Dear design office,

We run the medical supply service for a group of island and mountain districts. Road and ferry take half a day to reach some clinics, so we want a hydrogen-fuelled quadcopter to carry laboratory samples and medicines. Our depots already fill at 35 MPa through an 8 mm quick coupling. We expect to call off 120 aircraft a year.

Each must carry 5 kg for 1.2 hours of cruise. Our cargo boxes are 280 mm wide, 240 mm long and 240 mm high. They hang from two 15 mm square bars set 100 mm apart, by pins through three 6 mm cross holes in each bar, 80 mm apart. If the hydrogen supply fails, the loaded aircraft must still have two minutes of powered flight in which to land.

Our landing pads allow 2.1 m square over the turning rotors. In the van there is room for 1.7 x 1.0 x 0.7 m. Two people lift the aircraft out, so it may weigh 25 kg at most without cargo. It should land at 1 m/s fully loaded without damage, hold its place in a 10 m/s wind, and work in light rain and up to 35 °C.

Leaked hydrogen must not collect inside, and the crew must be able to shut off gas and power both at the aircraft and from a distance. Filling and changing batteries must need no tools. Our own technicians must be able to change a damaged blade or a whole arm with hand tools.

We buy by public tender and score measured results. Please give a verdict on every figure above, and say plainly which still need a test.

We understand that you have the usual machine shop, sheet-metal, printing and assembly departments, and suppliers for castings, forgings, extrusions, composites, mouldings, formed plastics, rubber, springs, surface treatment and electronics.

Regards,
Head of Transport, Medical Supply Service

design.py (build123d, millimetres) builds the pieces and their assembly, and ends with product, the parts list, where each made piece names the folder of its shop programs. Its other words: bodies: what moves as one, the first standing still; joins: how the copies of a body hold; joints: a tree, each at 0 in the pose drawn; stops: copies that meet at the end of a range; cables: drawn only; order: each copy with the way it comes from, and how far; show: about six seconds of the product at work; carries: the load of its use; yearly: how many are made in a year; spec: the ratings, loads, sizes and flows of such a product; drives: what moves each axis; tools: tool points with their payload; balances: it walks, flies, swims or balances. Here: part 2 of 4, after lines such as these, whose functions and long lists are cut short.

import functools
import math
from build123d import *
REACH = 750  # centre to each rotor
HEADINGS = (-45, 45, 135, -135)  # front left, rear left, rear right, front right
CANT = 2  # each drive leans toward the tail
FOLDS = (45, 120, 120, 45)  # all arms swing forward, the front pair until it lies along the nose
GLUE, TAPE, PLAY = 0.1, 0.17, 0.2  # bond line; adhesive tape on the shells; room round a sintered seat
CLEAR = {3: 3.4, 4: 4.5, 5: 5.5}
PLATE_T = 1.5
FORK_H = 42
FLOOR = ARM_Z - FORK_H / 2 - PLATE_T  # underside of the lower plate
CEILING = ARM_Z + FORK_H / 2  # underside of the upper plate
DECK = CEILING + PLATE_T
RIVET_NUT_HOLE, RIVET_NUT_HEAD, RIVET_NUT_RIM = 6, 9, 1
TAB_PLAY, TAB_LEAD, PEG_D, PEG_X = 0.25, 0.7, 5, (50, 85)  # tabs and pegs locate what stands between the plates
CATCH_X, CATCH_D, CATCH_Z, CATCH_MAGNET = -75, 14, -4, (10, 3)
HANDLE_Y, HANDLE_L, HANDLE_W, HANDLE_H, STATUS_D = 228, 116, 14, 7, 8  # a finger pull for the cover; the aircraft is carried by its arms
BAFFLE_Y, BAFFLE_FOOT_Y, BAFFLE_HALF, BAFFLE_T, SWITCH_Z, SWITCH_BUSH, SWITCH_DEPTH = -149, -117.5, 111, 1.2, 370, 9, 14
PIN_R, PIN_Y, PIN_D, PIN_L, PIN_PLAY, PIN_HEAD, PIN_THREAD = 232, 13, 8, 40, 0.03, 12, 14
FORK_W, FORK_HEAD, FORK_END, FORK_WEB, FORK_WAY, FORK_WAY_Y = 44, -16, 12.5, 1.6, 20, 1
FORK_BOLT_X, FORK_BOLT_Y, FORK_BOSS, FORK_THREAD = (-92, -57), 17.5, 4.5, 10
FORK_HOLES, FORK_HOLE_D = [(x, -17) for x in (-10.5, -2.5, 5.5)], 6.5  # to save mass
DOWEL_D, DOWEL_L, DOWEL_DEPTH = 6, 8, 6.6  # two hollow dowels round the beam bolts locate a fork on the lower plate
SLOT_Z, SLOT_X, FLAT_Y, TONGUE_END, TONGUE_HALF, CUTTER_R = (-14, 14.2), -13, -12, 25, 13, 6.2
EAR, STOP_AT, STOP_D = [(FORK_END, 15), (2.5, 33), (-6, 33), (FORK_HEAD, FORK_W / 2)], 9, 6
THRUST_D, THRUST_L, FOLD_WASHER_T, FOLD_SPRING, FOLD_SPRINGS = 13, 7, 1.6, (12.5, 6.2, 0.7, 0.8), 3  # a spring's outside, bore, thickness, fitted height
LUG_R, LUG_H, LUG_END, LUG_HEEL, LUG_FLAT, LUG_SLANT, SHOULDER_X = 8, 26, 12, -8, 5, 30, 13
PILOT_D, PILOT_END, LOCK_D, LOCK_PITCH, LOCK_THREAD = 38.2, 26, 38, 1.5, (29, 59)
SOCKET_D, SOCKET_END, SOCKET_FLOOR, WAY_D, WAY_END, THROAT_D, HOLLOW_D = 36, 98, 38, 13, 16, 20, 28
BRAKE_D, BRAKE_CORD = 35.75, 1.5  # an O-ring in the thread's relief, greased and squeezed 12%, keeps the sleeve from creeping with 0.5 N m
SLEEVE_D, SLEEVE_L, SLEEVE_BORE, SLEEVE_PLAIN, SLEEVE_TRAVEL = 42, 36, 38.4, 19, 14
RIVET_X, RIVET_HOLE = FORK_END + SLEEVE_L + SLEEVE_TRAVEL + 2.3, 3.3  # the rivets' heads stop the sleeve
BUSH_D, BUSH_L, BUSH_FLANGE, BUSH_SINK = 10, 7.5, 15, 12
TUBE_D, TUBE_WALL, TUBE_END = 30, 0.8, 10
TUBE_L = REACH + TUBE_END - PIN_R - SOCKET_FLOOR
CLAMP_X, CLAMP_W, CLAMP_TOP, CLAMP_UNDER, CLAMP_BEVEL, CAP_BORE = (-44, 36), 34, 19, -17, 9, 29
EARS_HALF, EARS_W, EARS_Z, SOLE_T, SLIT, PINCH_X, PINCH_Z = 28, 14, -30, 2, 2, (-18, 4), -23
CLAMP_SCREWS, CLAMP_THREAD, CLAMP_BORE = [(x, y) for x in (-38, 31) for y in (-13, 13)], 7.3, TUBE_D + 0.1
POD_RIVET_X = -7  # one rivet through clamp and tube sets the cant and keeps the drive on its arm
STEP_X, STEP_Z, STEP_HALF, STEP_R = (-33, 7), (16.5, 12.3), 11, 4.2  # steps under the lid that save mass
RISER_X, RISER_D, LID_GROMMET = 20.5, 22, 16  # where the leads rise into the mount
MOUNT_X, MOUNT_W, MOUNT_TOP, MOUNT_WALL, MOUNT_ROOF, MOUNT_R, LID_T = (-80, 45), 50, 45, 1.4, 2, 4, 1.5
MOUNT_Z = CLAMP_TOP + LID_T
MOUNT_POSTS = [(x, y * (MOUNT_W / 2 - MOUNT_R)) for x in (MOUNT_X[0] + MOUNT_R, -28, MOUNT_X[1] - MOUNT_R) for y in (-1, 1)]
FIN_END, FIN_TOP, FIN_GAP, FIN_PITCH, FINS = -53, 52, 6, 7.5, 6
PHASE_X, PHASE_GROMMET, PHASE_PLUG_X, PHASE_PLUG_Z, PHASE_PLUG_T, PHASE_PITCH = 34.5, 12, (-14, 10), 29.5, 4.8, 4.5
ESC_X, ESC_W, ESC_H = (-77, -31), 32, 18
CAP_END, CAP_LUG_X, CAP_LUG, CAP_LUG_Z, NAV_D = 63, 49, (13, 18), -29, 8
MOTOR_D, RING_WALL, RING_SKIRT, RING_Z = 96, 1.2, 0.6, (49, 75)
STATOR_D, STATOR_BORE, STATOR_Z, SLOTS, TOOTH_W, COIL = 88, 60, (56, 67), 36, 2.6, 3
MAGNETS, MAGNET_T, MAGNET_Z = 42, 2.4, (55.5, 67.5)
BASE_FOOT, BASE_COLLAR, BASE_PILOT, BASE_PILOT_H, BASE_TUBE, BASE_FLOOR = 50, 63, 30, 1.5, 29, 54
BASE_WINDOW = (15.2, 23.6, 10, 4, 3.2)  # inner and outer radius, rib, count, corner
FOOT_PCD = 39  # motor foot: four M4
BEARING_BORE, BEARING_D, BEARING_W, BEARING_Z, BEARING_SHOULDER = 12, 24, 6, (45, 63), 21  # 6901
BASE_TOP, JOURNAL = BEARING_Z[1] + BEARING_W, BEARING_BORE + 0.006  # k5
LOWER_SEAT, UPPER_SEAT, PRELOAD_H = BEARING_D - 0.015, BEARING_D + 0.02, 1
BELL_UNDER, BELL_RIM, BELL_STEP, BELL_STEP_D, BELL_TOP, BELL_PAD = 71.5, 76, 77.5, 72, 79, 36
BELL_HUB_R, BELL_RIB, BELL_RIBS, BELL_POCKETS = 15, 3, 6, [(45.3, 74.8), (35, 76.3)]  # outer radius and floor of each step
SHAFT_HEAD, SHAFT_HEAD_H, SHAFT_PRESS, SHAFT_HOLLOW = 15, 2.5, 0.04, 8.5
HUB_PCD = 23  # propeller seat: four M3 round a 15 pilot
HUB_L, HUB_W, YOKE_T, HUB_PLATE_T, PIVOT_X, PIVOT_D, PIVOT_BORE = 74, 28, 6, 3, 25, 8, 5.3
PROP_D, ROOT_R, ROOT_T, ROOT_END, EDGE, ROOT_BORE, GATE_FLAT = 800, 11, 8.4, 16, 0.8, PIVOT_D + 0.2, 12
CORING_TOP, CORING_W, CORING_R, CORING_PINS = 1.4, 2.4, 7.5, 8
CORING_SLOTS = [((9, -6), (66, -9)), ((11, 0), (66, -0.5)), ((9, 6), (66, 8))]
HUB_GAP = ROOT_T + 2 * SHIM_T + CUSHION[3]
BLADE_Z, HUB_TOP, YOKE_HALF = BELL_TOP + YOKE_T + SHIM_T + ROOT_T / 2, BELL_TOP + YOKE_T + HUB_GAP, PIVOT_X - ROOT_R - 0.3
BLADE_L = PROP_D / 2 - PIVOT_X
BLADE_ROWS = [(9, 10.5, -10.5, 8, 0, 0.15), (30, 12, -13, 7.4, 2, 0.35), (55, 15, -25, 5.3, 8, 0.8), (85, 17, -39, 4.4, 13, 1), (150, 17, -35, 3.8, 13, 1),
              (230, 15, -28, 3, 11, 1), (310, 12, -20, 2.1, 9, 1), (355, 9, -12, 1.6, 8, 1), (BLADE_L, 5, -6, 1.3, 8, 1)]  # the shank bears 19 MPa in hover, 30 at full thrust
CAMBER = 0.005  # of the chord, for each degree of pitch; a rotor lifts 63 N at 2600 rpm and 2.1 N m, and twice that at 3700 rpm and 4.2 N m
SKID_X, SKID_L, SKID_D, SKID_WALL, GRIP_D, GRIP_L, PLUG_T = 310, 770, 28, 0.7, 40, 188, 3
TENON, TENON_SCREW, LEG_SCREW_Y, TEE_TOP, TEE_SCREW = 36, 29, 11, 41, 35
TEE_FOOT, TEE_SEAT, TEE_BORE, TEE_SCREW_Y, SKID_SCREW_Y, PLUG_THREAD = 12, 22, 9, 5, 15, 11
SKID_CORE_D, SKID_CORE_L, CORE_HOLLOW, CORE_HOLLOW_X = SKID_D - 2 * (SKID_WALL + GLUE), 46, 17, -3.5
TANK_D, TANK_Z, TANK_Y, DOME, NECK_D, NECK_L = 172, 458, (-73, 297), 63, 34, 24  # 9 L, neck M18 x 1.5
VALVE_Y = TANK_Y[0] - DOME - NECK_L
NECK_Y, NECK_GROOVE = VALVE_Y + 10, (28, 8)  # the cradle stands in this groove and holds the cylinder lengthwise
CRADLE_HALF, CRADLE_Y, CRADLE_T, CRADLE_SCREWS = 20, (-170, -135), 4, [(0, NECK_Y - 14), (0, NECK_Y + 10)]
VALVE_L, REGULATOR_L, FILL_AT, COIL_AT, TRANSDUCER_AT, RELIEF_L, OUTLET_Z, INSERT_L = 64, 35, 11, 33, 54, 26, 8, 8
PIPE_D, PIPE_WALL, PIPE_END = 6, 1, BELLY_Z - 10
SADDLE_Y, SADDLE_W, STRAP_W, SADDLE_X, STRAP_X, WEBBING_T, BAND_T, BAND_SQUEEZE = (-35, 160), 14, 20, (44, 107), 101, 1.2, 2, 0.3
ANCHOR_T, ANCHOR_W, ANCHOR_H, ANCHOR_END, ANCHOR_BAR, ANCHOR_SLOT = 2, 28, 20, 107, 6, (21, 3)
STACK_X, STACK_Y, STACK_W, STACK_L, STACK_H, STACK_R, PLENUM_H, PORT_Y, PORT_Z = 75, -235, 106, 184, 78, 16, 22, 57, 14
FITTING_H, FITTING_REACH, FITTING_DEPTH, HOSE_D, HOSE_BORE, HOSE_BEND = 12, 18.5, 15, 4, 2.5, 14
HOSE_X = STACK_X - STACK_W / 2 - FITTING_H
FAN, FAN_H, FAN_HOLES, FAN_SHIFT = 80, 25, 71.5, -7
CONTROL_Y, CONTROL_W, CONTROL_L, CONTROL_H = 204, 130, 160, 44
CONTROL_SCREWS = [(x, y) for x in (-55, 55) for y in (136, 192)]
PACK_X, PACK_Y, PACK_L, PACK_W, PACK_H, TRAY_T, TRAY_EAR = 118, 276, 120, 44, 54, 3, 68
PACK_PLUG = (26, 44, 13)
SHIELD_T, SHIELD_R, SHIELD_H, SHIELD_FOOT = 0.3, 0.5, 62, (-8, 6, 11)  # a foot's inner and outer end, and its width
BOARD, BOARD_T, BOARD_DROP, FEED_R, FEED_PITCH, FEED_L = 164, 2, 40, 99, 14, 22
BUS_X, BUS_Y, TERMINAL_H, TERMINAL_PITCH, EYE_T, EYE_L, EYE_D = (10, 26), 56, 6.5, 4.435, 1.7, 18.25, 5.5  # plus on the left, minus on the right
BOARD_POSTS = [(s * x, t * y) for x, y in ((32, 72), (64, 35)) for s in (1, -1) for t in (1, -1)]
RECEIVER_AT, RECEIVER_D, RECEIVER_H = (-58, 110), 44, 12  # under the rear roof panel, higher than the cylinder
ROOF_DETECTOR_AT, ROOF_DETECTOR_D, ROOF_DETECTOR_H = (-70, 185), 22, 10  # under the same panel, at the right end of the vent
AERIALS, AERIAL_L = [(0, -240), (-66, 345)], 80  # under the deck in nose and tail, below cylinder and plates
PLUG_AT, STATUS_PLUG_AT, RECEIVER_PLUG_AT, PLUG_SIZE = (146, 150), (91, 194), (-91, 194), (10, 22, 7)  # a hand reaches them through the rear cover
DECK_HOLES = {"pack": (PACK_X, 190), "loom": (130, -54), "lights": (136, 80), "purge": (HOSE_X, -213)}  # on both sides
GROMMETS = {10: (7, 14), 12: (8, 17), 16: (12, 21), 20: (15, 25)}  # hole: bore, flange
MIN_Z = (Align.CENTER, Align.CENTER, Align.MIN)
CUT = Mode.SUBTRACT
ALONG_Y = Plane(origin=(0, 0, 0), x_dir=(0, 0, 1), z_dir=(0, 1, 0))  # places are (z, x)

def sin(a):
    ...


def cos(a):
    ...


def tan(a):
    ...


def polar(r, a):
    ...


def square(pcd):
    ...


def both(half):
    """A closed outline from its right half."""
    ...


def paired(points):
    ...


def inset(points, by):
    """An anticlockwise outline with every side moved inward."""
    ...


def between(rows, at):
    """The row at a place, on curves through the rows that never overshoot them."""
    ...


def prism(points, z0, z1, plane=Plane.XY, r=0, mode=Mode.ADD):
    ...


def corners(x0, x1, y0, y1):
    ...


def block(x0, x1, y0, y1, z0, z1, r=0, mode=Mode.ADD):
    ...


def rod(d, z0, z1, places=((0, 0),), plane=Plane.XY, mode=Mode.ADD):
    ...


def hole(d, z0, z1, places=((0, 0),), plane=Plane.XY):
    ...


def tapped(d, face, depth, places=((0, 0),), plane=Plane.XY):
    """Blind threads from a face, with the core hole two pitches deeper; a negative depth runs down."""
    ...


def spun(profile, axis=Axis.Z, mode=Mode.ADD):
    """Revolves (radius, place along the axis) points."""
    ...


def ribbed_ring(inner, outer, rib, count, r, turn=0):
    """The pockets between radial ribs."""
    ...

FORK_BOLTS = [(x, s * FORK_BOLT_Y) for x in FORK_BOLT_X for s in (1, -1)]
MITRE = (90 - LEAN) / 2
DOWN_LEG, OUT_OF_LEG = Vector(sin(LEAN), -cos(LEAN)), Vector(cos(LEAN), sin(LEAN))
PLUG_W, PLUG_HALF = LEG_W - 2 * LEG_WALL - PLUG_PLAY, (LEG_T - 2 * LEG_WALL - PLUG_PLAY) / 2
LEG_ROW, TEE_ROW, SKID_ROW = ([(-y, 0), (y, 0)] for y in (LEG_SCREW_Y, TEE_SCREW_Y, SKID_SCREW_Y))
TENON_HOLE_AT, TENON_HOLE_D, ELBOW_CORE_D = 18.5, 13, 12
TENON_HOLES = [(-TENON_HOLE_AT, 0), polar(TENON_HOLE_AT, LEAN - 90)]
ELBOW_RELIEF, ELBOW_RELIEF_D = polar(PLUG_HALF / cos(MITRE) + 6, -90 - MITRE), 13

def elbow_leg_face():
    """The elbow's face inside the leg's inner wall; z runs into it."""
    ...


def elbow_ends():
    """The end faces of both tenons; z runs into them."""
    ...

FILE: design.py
def elbow_outline():
    tip = [tuple(DOWN_LEG * TENON + OUT_OF_LEG * s * PLUG_HALF)[:2] for s in (-1, 1)]
    knee = PLUG_HALF * tan(MITRE)
    return [(-TENON, PLUG_HALF), (-TENON, -PLUG_HALF), (-knee, -PLUG_HALF), *tip, (knee, PLUG_HALF)]


def make_leg_elbow():  # inside the mitre of leg and beam
    with BuildPart() as elbow:
        prism(elbow_outline(), -PLUG_W / 2, PLUG_W / 2, r=1.5)
        hole(ELBOW_RELIEF_D, -PLUG_W, PLUG_W, [ELBOW_RELIEF])
        hole(ELBOW_CORE_D, -PLUG_W, PLUG_W)
        hole(TENON_HOLE_D, -PLUG_W, PLUG_W, TENON_HOLES)
        for end in elbow_ends():  # hollow between the screws
            hole(ELBOW_CORE_D, 0, TENON - TENON_HOLE_AT, plane=end)
        tapped(4, PLUG_HALF, -PLUG_THREAD, [(y, -TENON_SCREW) for y, _ in LEG_ROW], ALONG_Y)
        tapped(4, 0, PLUG_THREAD, LEG_ROW, elbow_leg_face())
    return elbow.part


def make_skid_tee():  # inside the foot of the leg
    """x runs up the leg from the skid's axis."""
    with BuildPart() as tee:
        block(TEE_FOOT, TEE_TOP, -PLUG_HALF, PLUG_HALF, -PLUG_W / 2, PLUG_W / 2, r=0.5)
        hole(SKID_D, -PLUG_W, PLUG_W)
        hole(CLEAR[5], 0, TEE_TOP, [(0, y) for y, _ in SKID_ROW], Plane.YZ)
        hole(TEE_BORE, TEE_SEAT, TEE_TOP, [(0, y) for y, _ in SKID_ROW], Plane.YZ)
        tapped(4, -PLUG_HALF, PLUG_THREAD, [(y, TEE_SCREW) for y, _ in TEE_ROW], ALONG_Y)
    return tee.part


SKID_HALF = SKID_L / 2 - PLUG_T


def make_skid():
    with BuildPart() as skid:
        rod(SKID_D, -SKID_HALF, SKID_HALF, plane=ALONG_Y)
        hole(SKID_D - 2 * SKID_WALL, -SKID_HALF, SKID_HALF, plane=ALONG_Y)
        hole(CLEAR[5], 0, SKID_D, SKID_ROW, Plane.YZ)
    return skid.part


def make_skid_core():  # bonded in the skid; takes the tee's screws from above, so that nothing stands out below
    with BuildPart() as core:
        rod(SKID_CORE_D, -SKID_CORE_L / 2, SKID_CORE_L / 2, plane=ALONG_Y)
        chamfer(core.edges().filter_by(GeomType.CIRCLE), 1)
        hole(CORE_HOLLOW, -SKID_CORE_L, SKID_CORE_L, [(0, CORE_HOLLOW_X)], ALONG_Y)
        hole(5, 0, SKID_D, SKID_ROW, Plane.YZ)
    return core.part


def make_skid_sleeve():
    with BuildPart() as sleeve:
        rod(GRIP_D, 0, GRIP_L)
        hole(SKID_D, 0, GRIP_L)
    return sleeve.part


def skid_plug_profile():
    head, stem, hollow = GRIP_D / 2 - 0.5, SKID_D / 2 - SKID_WALL - GLUE, 10
    return [(0, PLUG_T), (head - 1, PLUG_T), (head, PLUG_T - 1), (head, 0), (stem, 0), (stem, -13), (stem - 0.8, -15), (hollow, -15), (hollow, -1), (0, -1)]


def make_skid_plug():
    with BuildPart() as plug:
        spun(skid_plug_profile())
    return plug.part


# ================================================================ arms
STOP_PLACE = (STOP_AT * cos(FOLDS[0]) - (LUG_R + STOP_D / 2) * sin(FOLDS[0]), PIN_Y + STOP_AT * sin(FOLDS[0]) + (LUG_R + STOP_D / 2) * cos(FOLDS[0]))
POD_HOLES = [Plane((REACH + POD_RIVET_X - PIN_R - SOCKET_FLOOR, 0, 0), z_dir=(0, cos(a), sin(a))) for a in (CANT, 180 - CANT)]  # for a right arm, and a left one turned over


def fork_plan(front):
    half = FORK_W / 2
    with BuildSketch() as room:
        with Locations((FORK_HEAD - 50, 0)):
            Rectangle(100, FORK_W - 2 * FORK_WEB)
        with Locations(*FORK_BOLTS):
            Circle(FORK_BOSS, mode=CUT)
        offset(amount=-CUTTER_R)
        offset(amount=CUTTER_R)
    with BuildSketch() as plan:
        Polygon(*corners(FORK_BOLT_X[0], FORK_END, -half, half), align=None)
        fillet(plan.vertices().group_by(Axis.X)[-1].sort_by(Axis.Y)[-1], half - PIN_Y)
        if front:
            Polygon((FORK_HEAD, 0), (FORK_END, 0), *EAR, align=None)
            fillet(plan.vertices().filter_by(lambda v: v.Y > half + 1), 3)
            fillet(plan.vertices().filter_by(lambda v: abs(v.X - FORK_HEAD) < 0.01 and abs(v.Y - half) < 0.01), CUTTER_R)
        add(room.sketch, mode=CUT)
        with Locations(*FORK_BOLTS[:2]):
            Circle(FORK_BOSS)
    return plan.sketch


def fork_bolts(front):
    """The bolts that pass through into a cross beam, and the places where each plate is screwed to the fork."""
    through = [FORK_BOLTS[k] for k in ((0, 3) if front else (1, 2))]
    return through, [p for p in FORK_BOLTS if p not in through]


def fork(front):
    through, screwed = fork_bolts(front)
    with BuildPart() as part:
        extrude(fork_plan(front), FORK_H / 2, both=True)
        with BuildPart():
            rod(PILOT_D, FORK_END, TONGUE_END, plane=Plane.YZ)
            block(FORK_END, TONGUE_END, FLAT_Y, FORK_W, -FORK_H, FORK_H, mode=CUT)
            for s in (1, -1):
                block(FORK_END, TONGUE_END, -FORK_W, 0, s * TONGUE_HALF, s * FORK_H, mode=CUT)
        prism(corners(FLAT_Y, FORK_W + 10, *SLOT_Z), SLOT_X, FORK_END, Plane.YZ, r=CUTTER_R, mode=CUT)
        hole(FORK_WAY, FORK_HEAD - 5, 0, [(FORK_WAY_Y, 0)], Plane.YZ)
        hole(CLEAR[4], -FORK_H, FORK_H, through)
        for s in (1, -1):
            hole(DOWEL_D, s * (FORK_H / 2 - DOWEL_DEPTH), s * FORK_H / 2, through)
            tapped(4, s * FORK_H / 2, -s * FORK_THREAD, screwed)
        hole(FORK_HOLE_D, -FORK_H, FORK_H, FORK_HOLES)
        hole(PIN_D + PIN_PLAY, -FORK_H, FORK_H, [(0, PIN_Y)])
        hole(THRUST_D + PIN_PLAY, 0, FORK_H, [(0, PIN_Y)])
        if front:
            hole(STOP_D + PIN_PLAY, -FORK_H, FORK_H, [STOP_PLACE])
    return part.part


def make_front_fork():
    return fork(True)


def make_rear_fork():
    return fork(False)


def make_fold_sleeve():
    with BuildPart() as sleeve:
        rod(THRUST_D, 0, THRUST_L)
        chamfer(sleeve.edges().group_by(Axis.Z)[0], 0.3)
        hole(PIN_D + PIN_PLAY, 0, THRUST_L)
    return sleeve.part


def knuckle_profile():
    """Radius and place of the turned outside, from the socket's mouth inward."""
    start, end = LOCK_THREAD
    return [(SOCKET_D / 2 - 0.5, SOCKET_END), (SOCKET_D / 2, SOCKET_END - 0.5), (SOCKET_D / 2, end + 1), (LOCK_D / 2, end), (LOCK_D / 2, start),
            (BRAKE_D / 2, start), (BRAKE_D / 2, PILOT_END), (PILOT_D / 2, PILOT_END), (PILOT_D / 2, LUG_END)]


def knuckle_bore():
    seat = TUBE_D / 2 + GLUE
    return [(seat + 0.5, SOCKET_END), (seat, SOCKET_END - 0.5), (seat, SOCKET_FLOOR), (HOLLOW_D / 2, SOCKET_FLOOR), (HOLLOW_D / 2, PILOT_END + 1),
            (THROAT_D / 2, PILOT_END + 1), (THROAT_D / 2, WAY_END), (WAY_D / 2, WAY_END)]


def lug_plan():
    toe = (PIN_Y - LUG_FLAT - LUG_HEEL) * tan(LUG_SLANT) - LUG_R
    with BuildSketch() as plan:
        with BuildLine():
            Polyline((0, PIN_Y + LUG_R), (SHOULDER_X, PIN_Y + LUG_R), (SHOULDER_X, LUG_HEEL), (toe, LUG_HEEL), (-LUG_R, PIN_Y - LUG_FLAT), (-LUG_R, PIN_Y))
            RadiusArc((-LUG_R, PIN_Y), (0, PIN_Y + LUG_R), LUG_R)
        make_face()
    return plan.sketch


def make_knuckle():
    with BuildPart() as knuckle:
        spun([*knuckle_profile(), (25, LUG_END), (25, -LUG_R), (WAY_D / 2, -LUG_R), *reversed(knuckle_bore())], Axis.X)
        with BuildPart(mode=CUT):
            block(-LUG_R, SHOULDER_X, -30, 30, -30, 30)
            extrude(lug_plan(), LUG_H / 2, both=True, mode=CUT)
        block(0, PILOT_END, -30, FLAT_Y, -30, 30, mode=CUT)
        with Locations(Pos(0, PIN_Y, LUG_H / 2), Pos(0, PIN_Y, -LUG_H / 2) * Rot(180, 0, 0)):
            CounterSinkHole(BUSH_D / 2, BUSH_SINK / 2, LUG_H, 90)
        hole(RIVET_HOLE, -SOCKET_D, SOCKET_D, [(RIVET_X, 0)])
    return knuckle.part


def sleeve_profile():
    out, bore, core = SLEEVE_D / 2, SLEEVE_BORE / 2, LOCK_D / 2
    return [(bore + 0.5, 0), (out - 0.4, 0), (out, 0.4), (out, SLEEVE_L - 1), (out - 1, SLEEVE_L), (core, SLEEVE_L), (core, SLEEVE_PLAIN), (bore, SLEEVE_PLAIN), (bore, 1.5)]


def make_lock_sleeve():
    with BuildPart() as sleeve:
        spun(sleeve_profile(), Axis.X)
    return sleeve.part


def make_arm_tube():
    with BuildPart() as tube:
        rod(TUBE_D, 0, TUBE_L, plane=Plane.YZ)
        hole(TUBE_D - 2 * TUBE_WALL, 0, TUBE_L, plane=Plane.YZ)
        hole(RIVET_HOLE, -TUBE_D, TUBE_D, [(RIVET_X - SOCKET_FLOOR, 0)])
        for plane in POD_HOLES:
            hole(RIVET_HOLE, 0, TUBE_D, plane=plane)
    return tube.part


# ================================================================ drives
def make_tube_clamp():
    half = CLAMP_W / 2
    with BuildPart() as clamp:
        prism(both([(half - CLAMP_BEVEL, CLAMP_UNDER), (half, CLAMP_UNDER + CLAMP_BEVEL), (half, CLAMP_TOP)]), *CLAMP_X, Plane.YZ)
        block(-EARS_HALF, EARS_HALF, -EARS_W / 2, EARS_W / 2, EARS_Z, CLAMP_UNDER)
        block(-EARS_HALF, EARS_HALF, -half, half, EARS_Z, EARS_Z + SOLE_T, r=2)
        hole(CLAMP_BORE, CLAMP_X[0], TUBE_END, plane=Plane.YZ)
        hole(CAP_BORE, TUBE_END, CLAMP_X[1], plane=Plane.YZ)
        block(*CLAMP_X, -SLIT / 2, SLIT / 2, EARS_Z, 0, mode=CUT)
        block(*STEP_X, -half, half, STEP_Z[0], CLAMP_TOP, mode=CUT)
        for s in (1, -1):
            block(*STEP_X, s * STEP_HALF, s * CLAMP_W, STEP_Z[1], STEP_Z[0], r=STEP_R, mode=CUT)
        hole(RISER_D, 0, CLAMP_TOP, [(RISER_X, 0)])
        hole(RIVET_HOLE, 0, half, [(0, POD_RIVET_X)], ALONG_Y)
        tapped(3, CLAMP_TOP, -CLAMP_THREAD, CLAMP_SCREWS)
        hole(CLEAR[4], 0, half, [(PINCH_Z, x) for x in PINCH_X], ALONG_Y)
        hole(4, -half, 0, [(PINCH_Z, x) for x in PINCH_X], ALONG_Y)
    return clamp.part


def make_mount_lid():
    with BuildPart() as lid:
        block(*MOUNT_X, -MOUNT_W / 2, MOUNT_W / 2, 0, LID_T, r=MOUNT_R)
        hole(LID_GROMMET, 0, LID_T, [(RISER_X, 0)])
        hole(CLEAR[3], 0, LID_T, MOUNT_POSTS + CLAMP_SCREWS)
    return lid.part


def mount_room():
    with BuildSketch() as room:
        Polygon(*inset(corners(*MOUNT_X, -MOUNT_W / 2, MOUNT_W / 2), MOUNT_WALL), align=None)
        fillet(room.vertices(), MOUNT_R - MOUNT_WALL)
        with Locations(*MOUNT_POSTS):
            Circle(MOUNT_R - 0.5, mode=CUT)
        offset(amount=-3.2)
        offset(amount=3.2)
    return room.sketch


FIN_SLOTS = [(k - (FINS - 1) / 2) * FIN_PITCH for k in range(FINS)]


def make_motor_mount():
    roof = MOUNT_TOP - MOUNT_ROOF
    with BuildPart() as mount:
        block(*MOUNT_X, -MOUNT_W / 2, MOUNT_W / 2, MOUNT_Z, FIN_TOP, r=MOUNT_R)
        block(FIN_END, MOUNT_X[1], -MOUNT_W, MOUNT_W, MOUNT_TOP, FIN_TOP, mode=CUT)
        for y in FIN_SLOTS:
            block(MOUNT_X[0], FIN_END, y - FIN_GAP / 2, y + FIN_GAP / 2, MOUNT_TOP, FIN_TOP, mode=CUT)
        extrude(mount_room().moved(Pos(0, 0, MOUNT_Z)), roof - MOUNT_Z, dir=(0, 0, 1), mode=CUT)
        tapped(3, MOUNT_Z, CLAMP_THREAD, MOUNT_POSTS)
        hole(BASE_PILOT + 0.1, roof, MOUNT_TOP)
        hole(CLEAR[4], roof, MOUNT_TOP, square(FOOT_PCD))
        hole(PHASE_GROMMET, roof, MOUNT_TOP, [(PHASE_X, 0)])
    return mount.part


def make_end_cap():
    r, start = TUBE_D / 2, CLAMP_X[1]
    with BuildPart() as cap:
        spun([(CAP_BORE / 2 - 1.6, start - 7), (CAP_BORE / 2 - 0.7, start - 7), (CAP_BORE / 2 - GLUE, start - 6), (CAP_BORE / 2 - GLUE, start), (r, start), (r, CAP_END - 17),
              (r + 1, CAP_END - 16), (r + 1, CAP_END - 5), (r - 1, CAP_END - 1.5), (r - 5, CAP_END), (7, CAP_END), (6.5, CAP_END - 1.2), (5.5, CAP_END), (0, CAP_END + 1),
              (0, CAP_END - 3), (CAP_BORE / 2 - 1.6, CAP_END - 3)], Axis.X)
        block(CAP_LUG_X - CAP_LUG[0] / 2, CAP_LUG_X + CAP_LUG[0] / 2, -CAP_LUG[1] / 2, CAP_LUG[1] / 2, CAP_LUG_Z, -r + 2, r=4)
        hole(NAV_D + PLAY, CAP_LUG_Z, 0, [(CAP_LUG_X, 0)])
    return cap.part


def base_profile():
    """Radius and height of the turned outside, from the top down."""
    seat, low = STATOR_BORE / 2 - 0.02, MOUNT_TOP - BASE_PILOT_H
    return [(BASE_TUBE / 2, BASE_TOP), (BASE_TUBE / 2, STATOR_Z[1]), (seat - 0.5, STATOR_Z[1]), (seat, STATOR_Z[1] - 0.5), (seat, STATOR_Z[0]), (BASE_COLLAR / 2, STATOR_Z[0]),
            (BASE_COLLAR / 2, BASE_FLOOR - 2), (BASE_FOOT / 2, BASE_FLOOR - 2), (BASE_FOOT / 2, MOUNT_TOP), (BASE_PILOT / 2, MOUNT_TOP), (BASE_PILOT / 2, low + 0.3), (BASE_PILOT / 2 - 0.3, low)]


def base_bore():
    upper, lower, shoulder = UPPER_SEAT / 2, LOWER_SEAT / 2, BEARING_SHOULDER / 2
    floor, step, low = BEARING_Z[1] - PRELOAD_H, BEARING_Z[0] + BEARING_W, MOUNT_TOP - BASE_PILOT_H
    return [(upper + 0.4, BASE_TOP), (upper, BASE_TOP - 0.4), (upper, floor), (shoulder, floor), (shoulder, step), (lower, step), (lower, low + 0.4), (lower + 0.4, low)]


def base_windows():
    return ribbed_ring(*BASE_WINDOW, 45)


def make_motor_base():
    with BuildPart() as base:
        spun([*base_profile(), *reversed(base_bore())])
        spun(corners(BASE_TUBE / 2, STATOR_BORE / 2 - 2, BASE_FLOOR, BASE_TOP), mode=CUT)
        hole(4, MOUNT_TOP, BASE_FLOOR, square(FOOT_PCD))
        extrude(base_windows().moved(Pos(0, 0, MOUNT_TOP)), BASE_FLOOR - MOUNT_TOP, dir=(0, 0, 1), mode=CUT)  # to save mass
    return base.part


RING_BORE = MOTOR_D - 2 * RING_WALL


def bell_profile():
    """Radius and height of the turned outside, from the top down."""
    r, seat = MOTOR_D / 2, RING_BORE / 2 - 0.02
    return [(BELL_PAD / 2, BELL_TOP), (BELL_PAD / 2 + 1.5, BELL_STEP), (BELL_STEP_D / 2, BELL_STEP), (BELL_STEP_D / 2 + 1.5, BELL_RIM), (r - 0.4, BELL_RIM), (r, BELL_RIM - 0.4),
            (r, RING_Z[1]), (seat, RING_Z[1]), (seat, BELL_UNDER + 0.4), (seat - 0.4, BELL_UNDER), (SHAFT_HEAD / 2, BELL_UNDER), (SHAFT_HEAD / 2, BASE_TOP)]


def bell_pockets(outer):
    return ribbed_ring(BELL_HUB_R, outer, BELL_RIB, BELL_RIBS, 4.2)


def make_motor_bell():
    with BuildPart() as bell:
        spun([*bell_profile(), (BEARING_BORE / 2, BASE_TOP), (BEARING_BORE / 2, BELL_TOP - 0.3), (BEARING_BORE / 2 + 0.3, BELL_TOP)])
        for outer, floor in BELL_POCKETS:  # the ribs stir the air over the windings, and the pockets take the balancing putty
            extrude(bell_pockets(outer).moved(Pos(0, 0, BELL_UNDER)), floor - BELL_UNDER, dir=(0, 0, 1), mode=CUT)
        hole(3, BELL_UNDER, BELL_TOP, square(HUB_PCD))
    return bell.part


def ring_bore():
    """From the skirt up."""
    skirt = MOTOR_D / 2 - RING_SKIRT
    return [(skirt, RING_Z[0]), (skirt, MAGNET_Z[0] - 1.5), (RING_BORE / 2, MAGNET_Z[0] - 0.5), (RING_BORE / 2, RING_Z[1])]


def make_flux_ring():
    with BuildPart() as ring:
        spun([*ring_bore(), (MOTOR_D / 2, RING_Z[1]), (MOTOR_D / 2, RING_Z[0])])
    return ring.part


def shaft_profile():
    """Radius and height of the turned outside, from the lower end up."""
    r, seat, top = JOURNAL / 2, (BEARING_BORE + SHAFT_PRESS) / 2, BELL_TOP + SHAFT_HEAD_H
    return [(r - 0.4, BEARING_Z[0]), (r, BEARING_Z[0] + 0.8), (r, BASE_TOP), (seat, BASE_TOP + 0.5), (seat, BELL_TOP), (SHAFT_HEAD / 2, BELL_TOP),
            (SHAFT_HEAD / 2, top - 0.4), (SHAFT_HEAD / 2 - 0.4, top)]


SHAFT_THREAD = 11


def make_motor_shaft():
    with BuildPart() as shaft:
        spun([(0, BEARING_Z[0]), *shaft_profile(), (0, BELL_TOP + SHAFT_HEAD_H)])
        tapped(5, BEARING_Z[0], SHAFT_THREAD)
        hole(SHAFT_HOLLOW, BEARING_Z[1], BELL_TOP + SHAFT_HEAD_H)
    return shaft.part


def make_stator_core():
    with BuildPart() as core:
        with BuildSketch(Plane.XY.offset(STATOR_Z[0])):
            Circle(STATOR_D / 2)
            Circle(STATOR_D / 2 - 1.2, mode=CUT)
            with PolarLocations(STATOR_D / 2, SLOTS, 180 / SLOTS):
                Rectangle(4, 2, mode=CUT)
            Circle(STATOR_BORE / 2 + 3)
            with PolarLocations(STATOR_D / 2 - 7, SLOTS):
                Rectangle(12.6, TOOTH_W)
            Circle(STATOR_BORE / 2, mode=CUT)
        extrude(amount=STATOR_Z[1] - STATOR_Z[0])
    return core.part


def make_stator_winding():
    inner, outer, height = STATOR_BORE / 2 + 3.2, STATOR_D / 2 - 1.6, STATOR_Z[1] - STATOR_Z[0]
    with BuildPart() as coil:
        with BuildSketch(Plane.YZ.offset(inner)):
            with Locations((0, sum(STATOR_Z) / 2)):
                SlotOverall(height + 2 * COIL, TOOTH_W + 2.8, rotation=90)
                Rectangle(TOOTH_W, height, mode=CUT)
        extrude(amount=outer - inner)
    with BuildPart() as winding:
        with PolarLocations(0, SLOTS):
            add(coil.part)
        spun(corners(inner + 1, inner + 6, STATOR_Z[0] - COIL - 1, STATOR_Z[0] - COIL + 1))
    return winding.part


def make_magnet_ring():
    outer = RING_BORE / 2 - 0.03
    with BuildPart() as ring:
        with BuildSketch(Plane.XY.offset(MAGNET_Z[0])):
            Circle(outer)
            Circle(RING_BORE / 2 - MAGNET_T, mode=CUT)
            with PolarLocations(outer - MAGNET_T, MAGNETS):
                Rectangle(2 * MAGNET_T - 1.2, 1.2, mode=CUT)
        extrude(amount=MAGNET_Z[1] - MAGNET_Z[0])
    return ring.part


def make_hub_yoke():
    top = BELL_TOP + YOKE_T
    with BuildPart() as yoke:
        with BuildSketch(Plane.XY.offset(BELL_TOP)):
            SlotOverall(HUB_L, HUB_W)
        extrude(amount=YOKE_T)
        block(-YOKE_HALF, YOKE_HALF, -HUB_W / 2, HUB_W / 2, top, HUB_TOP, r=1)
        hole(SHAFT_HEAD + 0.05, BELL_TOP, HUB_TOP)
        hole(CLEAR[3], BELL_TOP, HUB_TOP, square(HUB_PCD))
        hole(5, BELL_TOP, top, paired([(PIVOT_X, 0)]))
    return yoke.part


def make_hub_plate():
    with BuildPart() as plate:
        with BuildSketch():
            SlotOverall(HUB_L, HUB_W)
        extrude(amount=HUB_PLATE_T)
        hole(10, 0, HUB_PLATE_T)
        hole(CLEAR[3], 0, HUB_PLATE_T, square(HUB_PCD))
        hole(CLEAR[5], 0, HUB_PLATE_T, paired([(PIVOT_X, 0)]))
    return plate.part


def make_pivot_sleeve():
    with BuildPart() as sleeve:
        rod(PIVOT_D - PIN_PLAY, 0, HUB_GAP)
        hole(PIVOT_BORE, 0, HUB_GAP)
    return sleeve.part


BLADE_STATIONS = [BLADE_ROWS[0][0] + (BLADE_L - BLADE_ROWS[0][0]) * k / 24 for k in range(25)]


def aerofoil(x, spin):
    """Points of the camber line from leading to trailing edge, each with half the thickness there."""
    lead, trail, thick, pitch, full = between(BLADE_ROWS, x)
    points = []
    for k in range(9):
        s = (1 - cos(22.5 * k)) / 2
        y = lead + (trail - lead) * s
        camber = CAMBER * pitch * (lead - trail) * 4 * s * (1 - s)
        shape = (2.6 * math.sqrt(s) * (1 - s)) ** full if 0 < k < 8 else 0
        points.append((Vector(x, spin * y, y * tan(pitch) + camber), EDGE / 2 + (thick - EDGE) / 2 * shape))
    return points


def blade_curve(x, spin, side):
    """From leading to trailing edge: 1 is the upper face, -1 the lower, 0 the camber line."""
    points = [p + Vector(0, 0, side * half) for p, half in aerofoil(x, spin)]
    return Edge.make_spline(points, parameters=list(range(len(points))))


def blade_section(x, spin):
    upper, lower = blade_curve(x, spin, 1), blade_curve(x, spin, -1)
    return Wire([upper, Edge.make_line(upper @ 1, lower @ 1), lower, Edge.make_line(lower @ 0, upper @ 0)])


def blade_coring(spin):
    with BuildPart() as coring:
        with BuildSketch(Plane.XY.offset(CORING_TOP)):
            for ends in CORING_SLOTS:
                start, end = (Vector(x, spin * y) for x, y in ends)
                SlotCenterPoint((start + end) / 2, end, CORING_W)
            with PolarLocations(CORING_R, CORING_PINS, 180 / CORING_PINS):
                Circle(CORING_W / 2)
        extrude(amount=-ROOT_T, taper=-1)
    return coring.part


def blade_root():
    def section(z, less):
        with BuildSketch(Plane.XY.offset(z)) as sketch:
            with BuildLine():
                r = ROOT_R - less
                Polyline((0, r), (ROOT_END - 8 * less, r), (ROOT_END - 8 * less, -r), (0, -r))
                RadiusArc((0, -r), polar(r, 180 + GATE_FLAT), r)
                Line(polar(r, 180 + GATE_FLAT), polar(r, 180 - GATE_FLAT))
                RadiusArc(polar(r, 180 - GATE_FLAT), (0, r), r)
            make_face()
        return sketch.sketch
    with BuildPart() as root:
        loft([section(-ROOT_T / 2, 0.15), section(0, 0), section(ROOT_T / 2, 0.15)], ruled=True)
    return root.part


@functools.cache
def blade(spin):
    with BuildPart() as part:
        add(blade_root())
        add(Solid.make_loft([blade_section(x, spin) for x in BLADE_STATIONS]))
        add(blade_coring(spin), mode=CUT)
        hole(ROOT_BORE, -ROOT_T, ROOT_T)
    return part.part


def make_anticlockwise_blade():
    return blade(1)


def make_clockwise_blade():
    return blade(-1)


# ================================================================ holders for the power plant
SEAT_R = TANK_D / 2 + BAND_T - BAND_SQUEEZE

def make_tank_saddle():
    """One side of the cylinder's seat, between the plates."""
    low = FLOOR + PLATE_T
    with BuildPart() as saddle:
        block(*SADDLE_X, -SADDLE_W / 2, SADDLE_W / 2, low, CEILING)
        hole(2 * SEAT_R, -SADDLE_W, SADDLE_W, [(TANK_Z, 0)], ALONG_Y)
        prism([(56, low + 4), (92, low + 4), (92, CEILING - 5), (77, CEILING - 5), (56, low + 14)], -SADDLE_W, SADDLE_W, Plane.XZ, r=3, mode=CUT)
        hole(CLEAR[4] + 0.3, low, CEILING, [(STRAP_X, 0)])
        for x in PEG_X:
            with Locations((x, 0, low + GLUE - PLATE_T)):
                Cone(PEG_D / 2 - 0.3, PEG_D / 2, PLATE_T - GLUE, align=MIN_Z)
        hole(6.4, low, low + 5, [(BOARD_POSTS[4][0], 0)])  # over the head of a board screw
    return saddle.part


def make_neck_cradle():
    (groove, width), foot = NECK_GROOVE, DECK + CRADLE_T
    front, back, seat = NECK_Y - width / 2 + PLAY, NECK_Y + width / 2 - PLAY, groove / 2 + 0.5
    with BuildPart() as cradle:
        block(-CRADLE_HALF, CRADLE_HALF, *CRADLE_Y, DECK, foot, r=3)
        prism([(front, foot), (back, foot), (back, TANK_Z + 4), (back - 1.5, TANK_Z + 7), (front + 1.5, TANK_Z + 7), (front, TANK_Z + 4)], -CRADLE_HALF, CRADLE_HALF, Plane.YZ)
        for x in (-CRADLE_HALF + 3, CRADLE_HALF - 7):
            prism([(CRADLE_Y[0], foot), (front, foot), (front, foot + 22)], x, x + 4, Plane.YZ)
        hole(2 * seat, front, back, [(TANK_Z, 0)], ALONG_Y)
        block(-seat, seat, front, back, TANK_Z, TANK_Z + 7, mode=CUT)
        hole(CLEAR[4], DECK, foot, CRADLE_SCREWS)
    return cradle.part


PIPE_L = TANK_Z - RELIEF_L + INSERT_L - PIPE_END


def make_vent_pipe():
    """Takes what the valve's two reliefs let out down through the belly."""
    with BuildPart() as pipe:
        rod(PIPE_D, 0, PIPE_L)
        hole(PIPE_D - 2 * PIPE_WALL, 0, PIPE_L)
    return pipe.part


ANCHOR_X = SEAT_R + WEBBING_T


def make_strap_anchor():
    (length, width), back, bar = ANCHOR_SLOT, ANCHOR_X + ANCHOR_T, ANCHOR_H - ANCHOR_BAR
    with BuildPart() as anchor:
        with BuildSketch(Plane.XZ):
            with BuildLine():
                FilletPolyline((ANCHOR_END, 0), (ANCHOR_X, 0), (ANCHOR_X, ANCHOR_H), radius=2 * ANCHOR_T)
                FilletPolyline((ANCHOR_END, ANCHOR_T), (back, ANCHOR_T), (back, ANCHOR_H), radius=ANCHOR_T)
                Line((ANCHOR_END, 0), (ANCHOR_END, ANCHOR_T))
                Line((ANCHOR_X, ANCHOR_H), (back, ANCHOR_H))
            make_face()
        extrude(amount=ANCHOR_W / 2, both=True)
        fillet(anchor.edges().group_by(Axis.Z)[-1].filter_by(Axis.X) + anchor.edges().group_by(Axis.X)[-1].filter_by(Axis.Z), 3)
        prism(corners(-length / 2, length / 2, bar - width, bar), ANCHOR_X, back, Plane.YZ, r=0.5, mode=CUT)
        hole(CLEAR[4], 0, ANCHOR_T, [(STRAP_X, 0)])
    return anchor.part


TRAY_X, TRAY_Y = PACK_W / 2 + 2, PACK_L / 2 + 2
SHIELD_X, SHIELD_Y, SHIELD_LOW = -TRAY_X - PLAY, TRAY_Y + PLAY, SHIELD_R + SHIELD_T  # its inner faces, and the edge over its feet's bends
SHIELD_WING = [(SHIELD_X + SHIELD_R, SHIELD_LOW), (SHIELD_FOOT[1], SHIELD_LOW), (SHIELD_FOOT[1], 10), (SHIELD_X + 6, SHIELD_H), (SHIELD_X + SHIELD_R, SHIELD_H)]


def make_battery_tray():
    x, y = TRAY_X - 1.5, TRAY_Y - 1.5
    with BuildPart() as tray:
        block(-TRAY_X, TRAY_X, -TRAY_Y, TRAY_Y, 0, TRAY_T + 12, r=2)
        block(-8, 8, -TRAY_EAR - 5, TRAY_EAR + 5, 0, TRAY_T, r=4)
        block(-x, x, -y, y, TRAY_T, TRAY_T + 12, mode=CUT)
        block(-x - 2, x + 2, -11, 11, 0, 1.5, mode=CUT)  # the strap runs under the floor
        for s in (1, -1):
            block(-x + 6, x - 6, s * 18, s * (y - 8), 0, TRAY_T, r=5, mode=CUT)
            block(s * PACK_W / 2, s * (x + 2), -11, 11, 0, TRAY_T + 12, mode=CUT)
        hole(CLEAR[3], 0, TRAY_T, [(0, -TRAY_EAR), (0, TRAY_EAR)])
    return tray.part


def bent_strip(points, plane):
    """The section of the heat shield round one bend, from three points on its inner face."""
    a, corner, b = (Vector(*p) for p in points)
    u, v = ((corner - p).normalized() * SHIELD_T for p in (a, b))
    with BuildSketch(plane) as section:
        with BuildLine():
            FilletPolyline(a, corner, b, radius=SHIELD_R)
            FilletPolyline(a + v, corner + u + v, b + u, radius=SHIELD_R + SHIELD_T)
            Line(a, a + v)
            Line(b, b + u)
        make_face()
    return section.sketch


def make_heat_shield():
    """Between a pack and the cylinder, with an air gap to each; its feet lie on the tray's ears."""
    inner, outer, width = SHIELD_FOOT
    with BuildPart() as shield:
        extrude(bent_strip([(SHIELD_X, 0), (SHIELD_X, SHIELD_Y), (SHIELD_X + 6, SHIELD_Y)], Plane.XY.offset(SHIELD_LOW)), SHIELD_H - SHIELD_LOW, dir=(0, 0, 1))
        prism(SHIELD_WING, -SHIELD_Y - SHIELD_T, -SHIELD_Y, Plane.XZ)
        knee = (SHIELD_Y + SHIELD_T, SHIELD_T)
        extrude(bent_strip([(knee[0], 10), knee, (SHIELD_Y + width, SHIELD_T)], Plane.YZ.offset(inner)), outer - inner, dir=(1, 0, 0))
        hole(CLEAR[3], 0, SHIELD_T, [(0, TRAY_EAR)])
        mirror(about=Plane.XZ)
    return shield.part


BUS_PLACES = paired([(x, BUS_Y) for x in BUS_X])
FEED_PLACES = [polar(FEED_R + s * FEED_PITCH / 2, h) for h in HEADINGS for s in (-1, 1)]
TERMINAL_PINS = [(u * TERMINAL_PITCH, v * TERMINAL_PITCH) for u in (-1, 0, 1) for v in (-1, 0, 1)]


def make_power_board():
    with BuildPart() as board:
        block(-BOARD / 2, BOARD / 2, -BOARD / 2, BOARD / 2, 0, BOARD_T)
        hole(3.2, 0, BOARD_T, BOARD_POSTS)
        hole(4.4, 0, BOARD_T, FEED_PLACES)
        hole(1.85, 0, BOARD_T, [(x + u, y + v) for x, y in BUS_PLACES for u, v in TERMINAL_PINS])
    return board.part


# ================================================================ bought units
def make_hydrogen_cylinder():
    r, (front, rear) = TANK_D / 2, TANK_Y
    with BuildPart() as tank:
        with BuildSketch():
            for less, mode in ((0, Mode.ADD), (5, CUT)):
                with Locations((0, front), (0, rear)):
                    Ellipse(r - less, DOME - less, mode=mode)
                with Locations((0, (front + rear) / 2)):
                    Rectangle(2 * (r - less), rear - front, mode=mode)
            split(bisect_by=Plane.YZ)
        revolve(axis=Axis.Y)
        rod(NECK_D, VALVE_Y, front - DOME + 6, plane=ALONG_Y)
        groove, width = NECK_GROOVE
        hole(NECK_D, NECK_Y - width / 2, NECK_Y + width / 2, plane=ALONG_Y)
        rod(groove, NECK_Y - width / 2, NECK_Y + width / 2, plane=ALONG_Y)
        hole(18, VALVE_Y, front - DOME + 8, plane=ALONG_Y)
    return tank.part


def make_cylinder_valve():
    """z runs into the neck, y is up."""
    face, outlets = -VALVE_L - REGULATOR_L, paired([(HOSE_X, OUTLET_Z)])
    with BuildPart() as valve:
        block(-19, 19, -19, 19, -VALVE_L, 0, r=8)
        rod(18, 0, 20)
        rod(40, face, -VALVE_L)
        rod(9, face - INSERT_L, face, outlets)  # push-in outlets
        rod(14, 0, 28, [(-FILL_AT, 0)], ALONG_Y)
        rod(8, 0, 40, [(-FILL_AT, 0)], ALONG_Y)  # fill coupling, 8 mm
        rod(18, 0, 38, [(-COIL_AT, 0)], ALONG_Y)  # coil of the shut-off valve
        rod(16, 0, 38, [(-TRANSDUCER_AT, 0)], ALONG_Y)  # pressure transducer
        rod(10, 0, 23, [(face + REGULATOR_L / 2, 0)], ALONG_Y)
        rod(25, 23, 33, [(face + REGULATOR_L / 2, 0)], ALONG_Y)  # contents gauge
        rod(12, -RELIEF_L, 0, [(-COIL_AT, 0)], ALONG_Y)  # common outlet of the heat-triggered and the low-pressure relief
        hole(PIPE_D, -RELIEF_L, INSERT_L - RELIEF_L, [(-COIL_AT, 0)], ALONG_Y)
        hole(HOSE_D, face - INSERT_L, face, outlets)
        hole(4, -10, 20)
    return valve.part


def make_hose_elbow():
    """z runs out of the port, x along the hose."""
    with BuildPart() as elbow:
        rod(5, -4, 0)
        hexagon(8, 0, 4)
        rod(10.5, 4, FITTING_H + 5.2)
        rod(9.8, 0, FITTING_REACH - 2.2, [(0, FITTING_H)], Plane.YZ)
        rod(8, 0, FITTING_REACH, [(0, FITTING_H)], Plane.YZ)  # release collar
        hole(HOSE_D, FITTING_REACH - FITTING_DEPTH, FITTING_REACH, [(0, FITTING_H)], Plane.YZ)
        hole(HOSE_BORE, -4, FITTING_H + 2)
        hole(HOSE_BORE - 0.3, 0, FITTING_REACH, [(0, FITTING_H)], Plane.YZ)
    return elbow.part


def hose(*points):
    """Through (y, z) points."""
    with BuildPart() as part:
        with BuildLine(Plane.YZ) as path:
            FilletPolyline(*points, radius=HOSE_BEND)
        with BuildSketch(Plane(path.line @ 0, z_dir=path.line % 0)):
            Circle(HOSE_D / 2)
            Circle(HOSE_BORE / 2, mode=CUT)
        sweep(path=path.line)
    return part.part


def make_feed_hose():
    y, z = STACK_Y - PORT_Y, TANK_Z + OUTLET_Z
    return hose((y, DECK + PORT_Z + FITTING_REACH - FITTING_DEPTH), (y, z), (VALVE_Y - VALVE_L - REGULATOR_L, z))


def make_purge_hose():
    y, z = DECK_HOLES["purge"][1], DECK + PORT_Z
    return hose((STACK_Y + PORT_Y - FITTING_REACH + FITTING_DEPTH, z), (y, z), (y, PIPE_END))


def make_tank_band():
    with BuildPart() as band:
        rod(TANK_D + 2 * BAND_T, -STRAP_W / 2 - 1, STRAP_W / 2 + 1, plane=ALONG_Y)
        hole(TANK_D, -STRAP_W, STRAP_W, plane=ALONG_Y)
    return band.part


def make_tank_strap():
    rise, bar = TANK_Z - DECK, corners(ANCHOR_X, ANCHOR_X + ANCHOR_T, ANCHOR_H - ANCHOR_BAR, ANCHOR_H)
    with BuildPart() as strap:
        with BuildSketch(Plane.XZ):
            with Locations((0, rise)):
                Circle(ANCHOR_X)
                Circle(SEAT_R, mode=CUT)
                Rectangle(3 * SEAT_R, 2 * SEAT_R, align=(Align.CENTER, Align.MAX), mode=CUT)
            Polygon(*corners(SEAT_R, ANCHOR_X, ANCHOR_H, rise), align=None)
            Polygon(*inset(bar, -WEBBING_T), align=None)
            Polygon(*bar, align=None, mode=CUT)
            mirror(about=Plane.YZ)
        extrude(amount=STRAP_W / 2, both=True)
        with Locations(Pos(0, 0, rise) * Rot(0, 45, 0) * Pos(0, 0, ANCHOR_X - 0.5)):
            Box(32, STRAP_W + 6, 9, align=MIN_Z)  # cam buckle
    return strap.part


STACK_TAPS = [(FAN_SHIFT + u * FAN_HOLES / 2, y + v * FAN_HOLES / 2) for y in (FAN / 2, -FAN / 2) for u in (1, -1) for v in (1, -1)]


def make_fuel_cell_stack():
    """Air passes down through the cathode channels into the fans; either gas port serves as the inlet."""
    x, y = STACK_W / 2, STACK_L / 2
    with BuildPart() as stack:
        for less, y0, y1 in ((0, -y, 11 - y), (2, 11 - y, y - 11), (0, y - 11, y)):  # end plates and cells
            with BuildSketch(Plane.XZ.offset(y0)) as section:
                Polygon(*corners(less - x, x - less, 0, STACK_H - less), align=None)
                fillet(section.vertices().group_by(Axis.Y)[-1], STACK_R - less)
            extrude(amount=y1 - y0)
        block(-x, x, -y, y, 0, PLENUM_H)
        rod(4, 11 - y, y - 11, [(STACK_H - 2.5, s * (x - STACK_R - 2)) for s in (1, -1)], ALONG_Y)  # tie rods
        with Locations((0, 0, 8)):
            with GridLocations(0, 8, 1, 20):
                Box(STACK_W - 44, 3, STACK_H, align=MIN_Z, mode=CUT)
        hole(FAN - 4, 0, 10, [(FAN_SHIFT, s * FAN / 2) for s in (1, -1)])
        hole(4, 0, 10, STACK_TAPS)
        hole(5, -x, 6 - x, paired([(PORT_Y, PORT_Z)]), Plane.YZ)
    return stack.part


def make_stack_fan():
    with BuildPart() as fan:
        block(-FAN / 2, FAN / 2, -FAN / 2, FAN / 2, 0, FAN_H, r=4)
        hole(FAN - 4, 0, FAN_H)
        rod(36, 0, FAN_H - 2)
        with PolarLocations(FAN / 4 + 7, 4):
            Box(FAN / 2 - 16, 3, 2.5, align=MIN_Z)
        with PolarLocations(FAN / 4 + 6, 7):
            with Locations(Pos(0, 0, 13) * Rot(40, 0, 0)):
                Box(19, 18, 1.2)
        hole(CLEAR[4], 0, FAN_H, [(u * FAN_HOLES / 2, v * FAN_HOLES / 2) for u in (1, -1) for v in (1, -1)])
    return fan.part


CONTROL_TAPS = [(x, y - CONTROL_Y) for x, y in CONTROL_SCREWS]


def make_hybrid_controller():
    with BuildPart() as case:
        block(-CONTROL_W / 2, CONTROL_W / 2, -CONTROL_L / 2, CONTROL_L / 2, 6 - CONTROL_H, 0, r=4)
        with Locations((0, 0, -CONTROL_H)):
            with GridLocations(10, 0, 12, 1):
                Box(2, CONTROL_L - 8, 6, align=MIN_Z)
        hole(4, -9, 0, CONTROL_TAPS)
    return case.part


def make_battery():
    with BuildPart() as pack:
        Box(PACK_W, PACK_L, PACK_H, align=MIN_Z)
        fillet(pack.edges().filter_by(Axis.Y), 3)
        width, length, height = PACK_PLUG
        block(-width / 2, width / 2, 4 - PACK_L / 2, 4 - PACK_L / 2 + length, PACK_H, PACK_H + height, r=3)
        block(-10, 10, 30, 31, PACK_H, PACK_H + 25)  # pull tab
    return pack.part


def make_battery_strap():
    with BuildPart() as strap:
        for grow, mode in ((1.2, Mode.ADD), (0, CUT)):
            prism(corners(-PACK_W / 2 - grow, PACK_W / 2 + grow, 1.5 - grow, TRAY_T + PACK_H + grow), -10, 10, Plane.XZ, r=grow, mode=mode)
    return strap.part


def make_speed_controller():
    top = MOUNT_TOP - MOUNT_ROOF
    with BuildPart() as esc:
        block(*ESC_X, -ESC_W / 2, ESC_W / 2, top - ESC_H, top, r=2)
    return esc.part


def make_flight_controller():
    with BuildPart() as case:
        block(-16, 16, -32, 32, 0, 13, r=4)
        block(-12, 12, -12, 12, 13, 17, r=3)  # heated inertial units
    return case.part


def make_damping_pad():
    with BuildPart() as pad:
        block(-15, 15, -30, 30, 0, 4, r=3)
    return pad.part


def make_radio():
    with BuildPart() as radio:
        block(-17, 17, -28, 28, 0, 14, r=3)
        rod(5, -31, 31, [(7, 0)], ALONG_Y)  # aerial sockets
    return radio.part


def make_aerial():
    with BuildPart() as aerial:
        rod(9, -AERIAL_L, 0)
        fillet(aerial.edges().group_by(Axis.Z)[0], 4)
        rod(4, 0, 8)
    return aerial.part


def make_satellite_receiver():
    with BuildPart() as receiver:
        rod(RECEIVER_D, -RECEIVER_H, 0)
        fillet(receiver.edges().group_by(Axis.Z)[0], 3)
    return receiver.part


def make_hydrogen_detector():
    with BuildPart() as head:
        rod(22, 0, 20)
        fillet(head.edges().group_by(Axis.Z)[-1], 4)
        rod(4, -7, 0)
    return head.part


def make_roof_detector():
    with BuildPart() as head:
        rod(ROOF_DETECTOR_D, -ROOF_DETECTOR_H, 0)
        fillet(head.edges().group_by(Axis.Z)[0], 2)
    return head.part


def make_feed_plug():
    """One sleeved pole; it passes every grommet and liner of an arm."""
    with BuildPart() as plug:
        rod(6, 0, FEED_L)
        rod(4.2, -3.5, 0)
    return plug.part


def make_phase_plug():
    half = PHASE_PITCH + PHASE_PLUG_T / 2
    with BuildPart() as plug:
        prism(corners(-PHASE_PLUG_T / 2, PHASE_PLUG_T / 2, -half, half), *PHASE_PLUG_X, Plane.YZ, r=1.5)
    return plug.part


def make_bus_terminal():
    with BuildPart() as terminal:
        block(-5.3, 5.3, -5.3, 5.3, -TERMINAL_H, 0)
        rod(1.6, 0, BOARD_T + 0.5, TERMINAL_PINS)
        hole(5, -TERMINAL_H, -0.8)
    return terminal.part


def make_bus_lug():
    with BuildPart() as lug:
        rod(9.5, 0, EYE_T)
        prism(both([(4.75, 0), (4.75, 5.5), (EYE_D / 2 - 0.5, EYE_L - 7)]), 0, EYE_T)
        rod(EYE_D, EYE_L - 8, EYE_L, [(EYE_D / 2 - 0.2, 0)], ALONG_Y)
        hole(3.8, EYE_L - 6.5, EYE_L, [(EYE_D / 2 - 0.2, 0)], ALONG_Y)
        hole(5.3, 0, EYE_T)
    return lug.part


def make_lamp_plug():
    width, length, height = PLUG_SIZE
    with BuildPart() as plug:
        block(-width / 2, width / 2, -length / 2, length / 2, 0, height, r=1)
        block(-2, 2, -2, length / 2 - 2, height, height + 2)  # latch
    return plug.part


def lamp(body, head, height):
    with BuildPart() as part:
        rod(head, 0, height)
        fillet(part.edges().group_by(Axis.Z)[-1], height - 1)
        rod(NAV_D, -body, 0)
    return part.part


def make_status_lamp():
    return lamp(HANDLE_H + 3, 13, 4)


def make_navigation_lamp():
    return lamp(10, 11, 3)


def make_arming_switch():
    with BuildPart() as switch:
        block(-6.6, 6.6, -4, 4, -9.7, 0)
        rod(6, 0, SWITCH_BUSH)
        rod(3, SWITCH_BUSH, SWITCH_BUSH + 6)
        rod(4.8, SWITCH_BUSH + 6, SWITCH_BUSH + 15)  # the lever is pulled out before it can be thrown
        block(-5, 0.4, -1, 1, -SWITCH_DEPTH, -9.7)
    return switch.part


# ================================================================ standard parts
def hexagon(flats, z0, z1, mode=Mode.ADD):
    prism([polar(flats / 2 / cos(30), 60 * k) for k in range(6)], z0, z1, mode=mode)


@functools.cache
def screw(standard, d, length):
    """ISO4762 cap screw or ISO7380 button head."""
    shank = [(0, -length), (0.38 * d, -length), (d / 2, 0.12 * d - length), (d / 2, 0)]
    with BuildPart() as part:
        if standard == "ISO4762":
            head, key = {3: (5.5, 2.5), 4: (7, 3), 5: (8.5, 4)}[d]
            spun([*shank, (head / 2, 0), (head / 2, 0.9 * d), (0.45 * head, d), (0, d)])
            hexagon(key, 0.45 * d, d, CUT)
        else:
            key, top = {3: 2, 4: 2.5, 5: 3}[d], 0.55 * d
            with BuildSketch(Plane.XZ):
                with BuildLine():
                    Polyline((0.4 * d, top), (0, top), *shank, (0.95 * d, 0), (0.95 * d, 0.08 * d))
                    RadiusArc((0.95 * d, 0.08 * d), (0.4 * d, top), -d)
                make_face()
            revolve(axis=Axis.Z)
            hexagon(key, 0.22 * d, top, CUT)
    return part.part


def make_fold_pin():
    end = -PIN_L - PIN_THREAD
    with BuildPart() as pin:
        spun([(0, end), (2.3, end), (3, end + 0.7), (3, -PIN_L), (PIN_D / 2 - 0.4, -PIN_L), (PIN_D / 2, 0.4 - PIN_L), (PIN_D / 2, 0), (PIN_HEAD / 2, 0), (PIN_HEAD / 2, 1.2),
              (PIN_HEAD / 2 - 0.3, 1.5), (0, 1.5)])
        hexagon(4, -2, 1.5, CUT)
    return pin.part


def disc_spring(outside, bore, thick, height):
    """As fitted, with its inner edge on z = 0."""
    with BuildPart() as spring:
        spun([(bore / 2, 0), (outside / 2, height - thick), (outside / 2, height), (bore / 2, thick)])
    return spring.part


def make_catch_magnet():
    d, height = CATCH_MAGNET
    with BuildPart() as magnet:
        rod(d, 0, height)
        chamfer(magnet.edges().filter_by(GeomType.CIRCLE), 0.15)
    return magnet.part


def o_ring(bore, cord):
    with BuildPart() as part:
        Torus((bore + cord) / 2, cord / 2)
    return part.part


def make_bearing_spring():
    sheet, rise = 0.3, (PRELOAD_H - 0.3) / 2
    edges = [Edge.make_spline([(*polar(d / 2, a), rise + rise * cos(3 * a)) for a in range(0, 360, 10)], periodic=True) for d in (20, BEARING_D - 0.4)]
    with BuildPart() as spring:
        extrude(Face.make_surface_from_curves(*edges), amount=sheet, dir=(0, 0, 1))
    return spring.part


def ring(bore, outside, z0, z1):
    with BuildPart() as part:
        spun(corners(bore / 2, outside / 2, z0, z1))
    return part.part


def dowel(d, length):
    with BuildPart() as pin:
        rod(d, 0, length)
        chamfer(pin.edges().filter_by(GeomType.CIRCLE), d / 10)
    return pin.part


def lock_nut(d):
    """ISO10511, with a nylon insert."""
    flats, body, height = {3: (5.5, 2.4, 4), 4: (7, 3.2, 5), 6: (10, 5.2, 7)}[d]
    with BuildPart() as nut:
        hexagon(flats, 0, body)
        with Locations((0, 0, body)):
            Cone(0.47 * flats, 0.4 * flats, height - body, align=MIN_Z)
        hole(d, 0, height)
    return nut.part


RIVET_NUT_THREAD = (-4, -8.5)


def make_rivet_nut():
    """As set in a plate whose face lies on z = 0."""
    r, (start, end) = RIVET_NUT_HOLE / 2, RIVET_NUT_THREAD
    with BuildPart() as nut:
        spun([(2.35, RIVET_NUT_RIM), (RIVET_NUT_HEAD / 2, RIVET_NUT_RIM), (RIVET_NUT_HEAD / 2, 0), (r, 0), (r, -PLATE_T), (1.35 * r, -PLATE_T), (1.35 * r, -PLATE_T - 1.2),
              (r, -PLATE_T - 1.6), (r, end), (2, end), (2, start), (2.35, start)])
    return nut.part


def standoff(d, flats, length):
    with BuildPart() as post:
        hexagon(flats, 0, length)
        hole(d, 0, 10)
        hole(d, length - 10, length)
    return post.part


def grommet(d, wall):
    """The panel's outer face lies on z = 0."""
    (bore, flange), lip = GROMMETS[d], 2
    with BuildPart() as part:
        rod(flange, 0, lip)
        rod(flange, -wall - lip, -wall)
        fillet(part.edges().filter_by(GeomType.CIRCLE), 0.4 * lip)
        rod(d, -wall, 0)
        hole(bore, -wall - lip, lip)
        fillet(part.edges().filter_by(GeomType.CIRCLE).filter_by(lambda e: abs(e.radius - bore / 2) < 0.01), 0.2 * lip)
    return part.part


def make_fold_bush():
    with BuildPart() as bush:
        rod(BUSH_FLANGE, 0, 1)
        rod(BUSH_D, 1 - BUSH_L, 0)
        hole(PIN_D + 0.04, -BUSH_L, 1)
    return bush.part


def blind_rivet(outside):
    """As set through an arm's tube and what is fitted round it."""
    grip = (outside - TUBE_D) / 2 + TUBE_WALL
    with BuildPart() as rivet:
        spun([(1, 1.3), (2.2, 1), (3.35, 0.45), (3.35, 0), (1.6, 0), (1.6, -grip), (2.3, -grip - 0.4), (2.3, -grip - 1.5), (1.7, -grip - 3.2), (1, -grip - 3.2)])
    return rivet.part
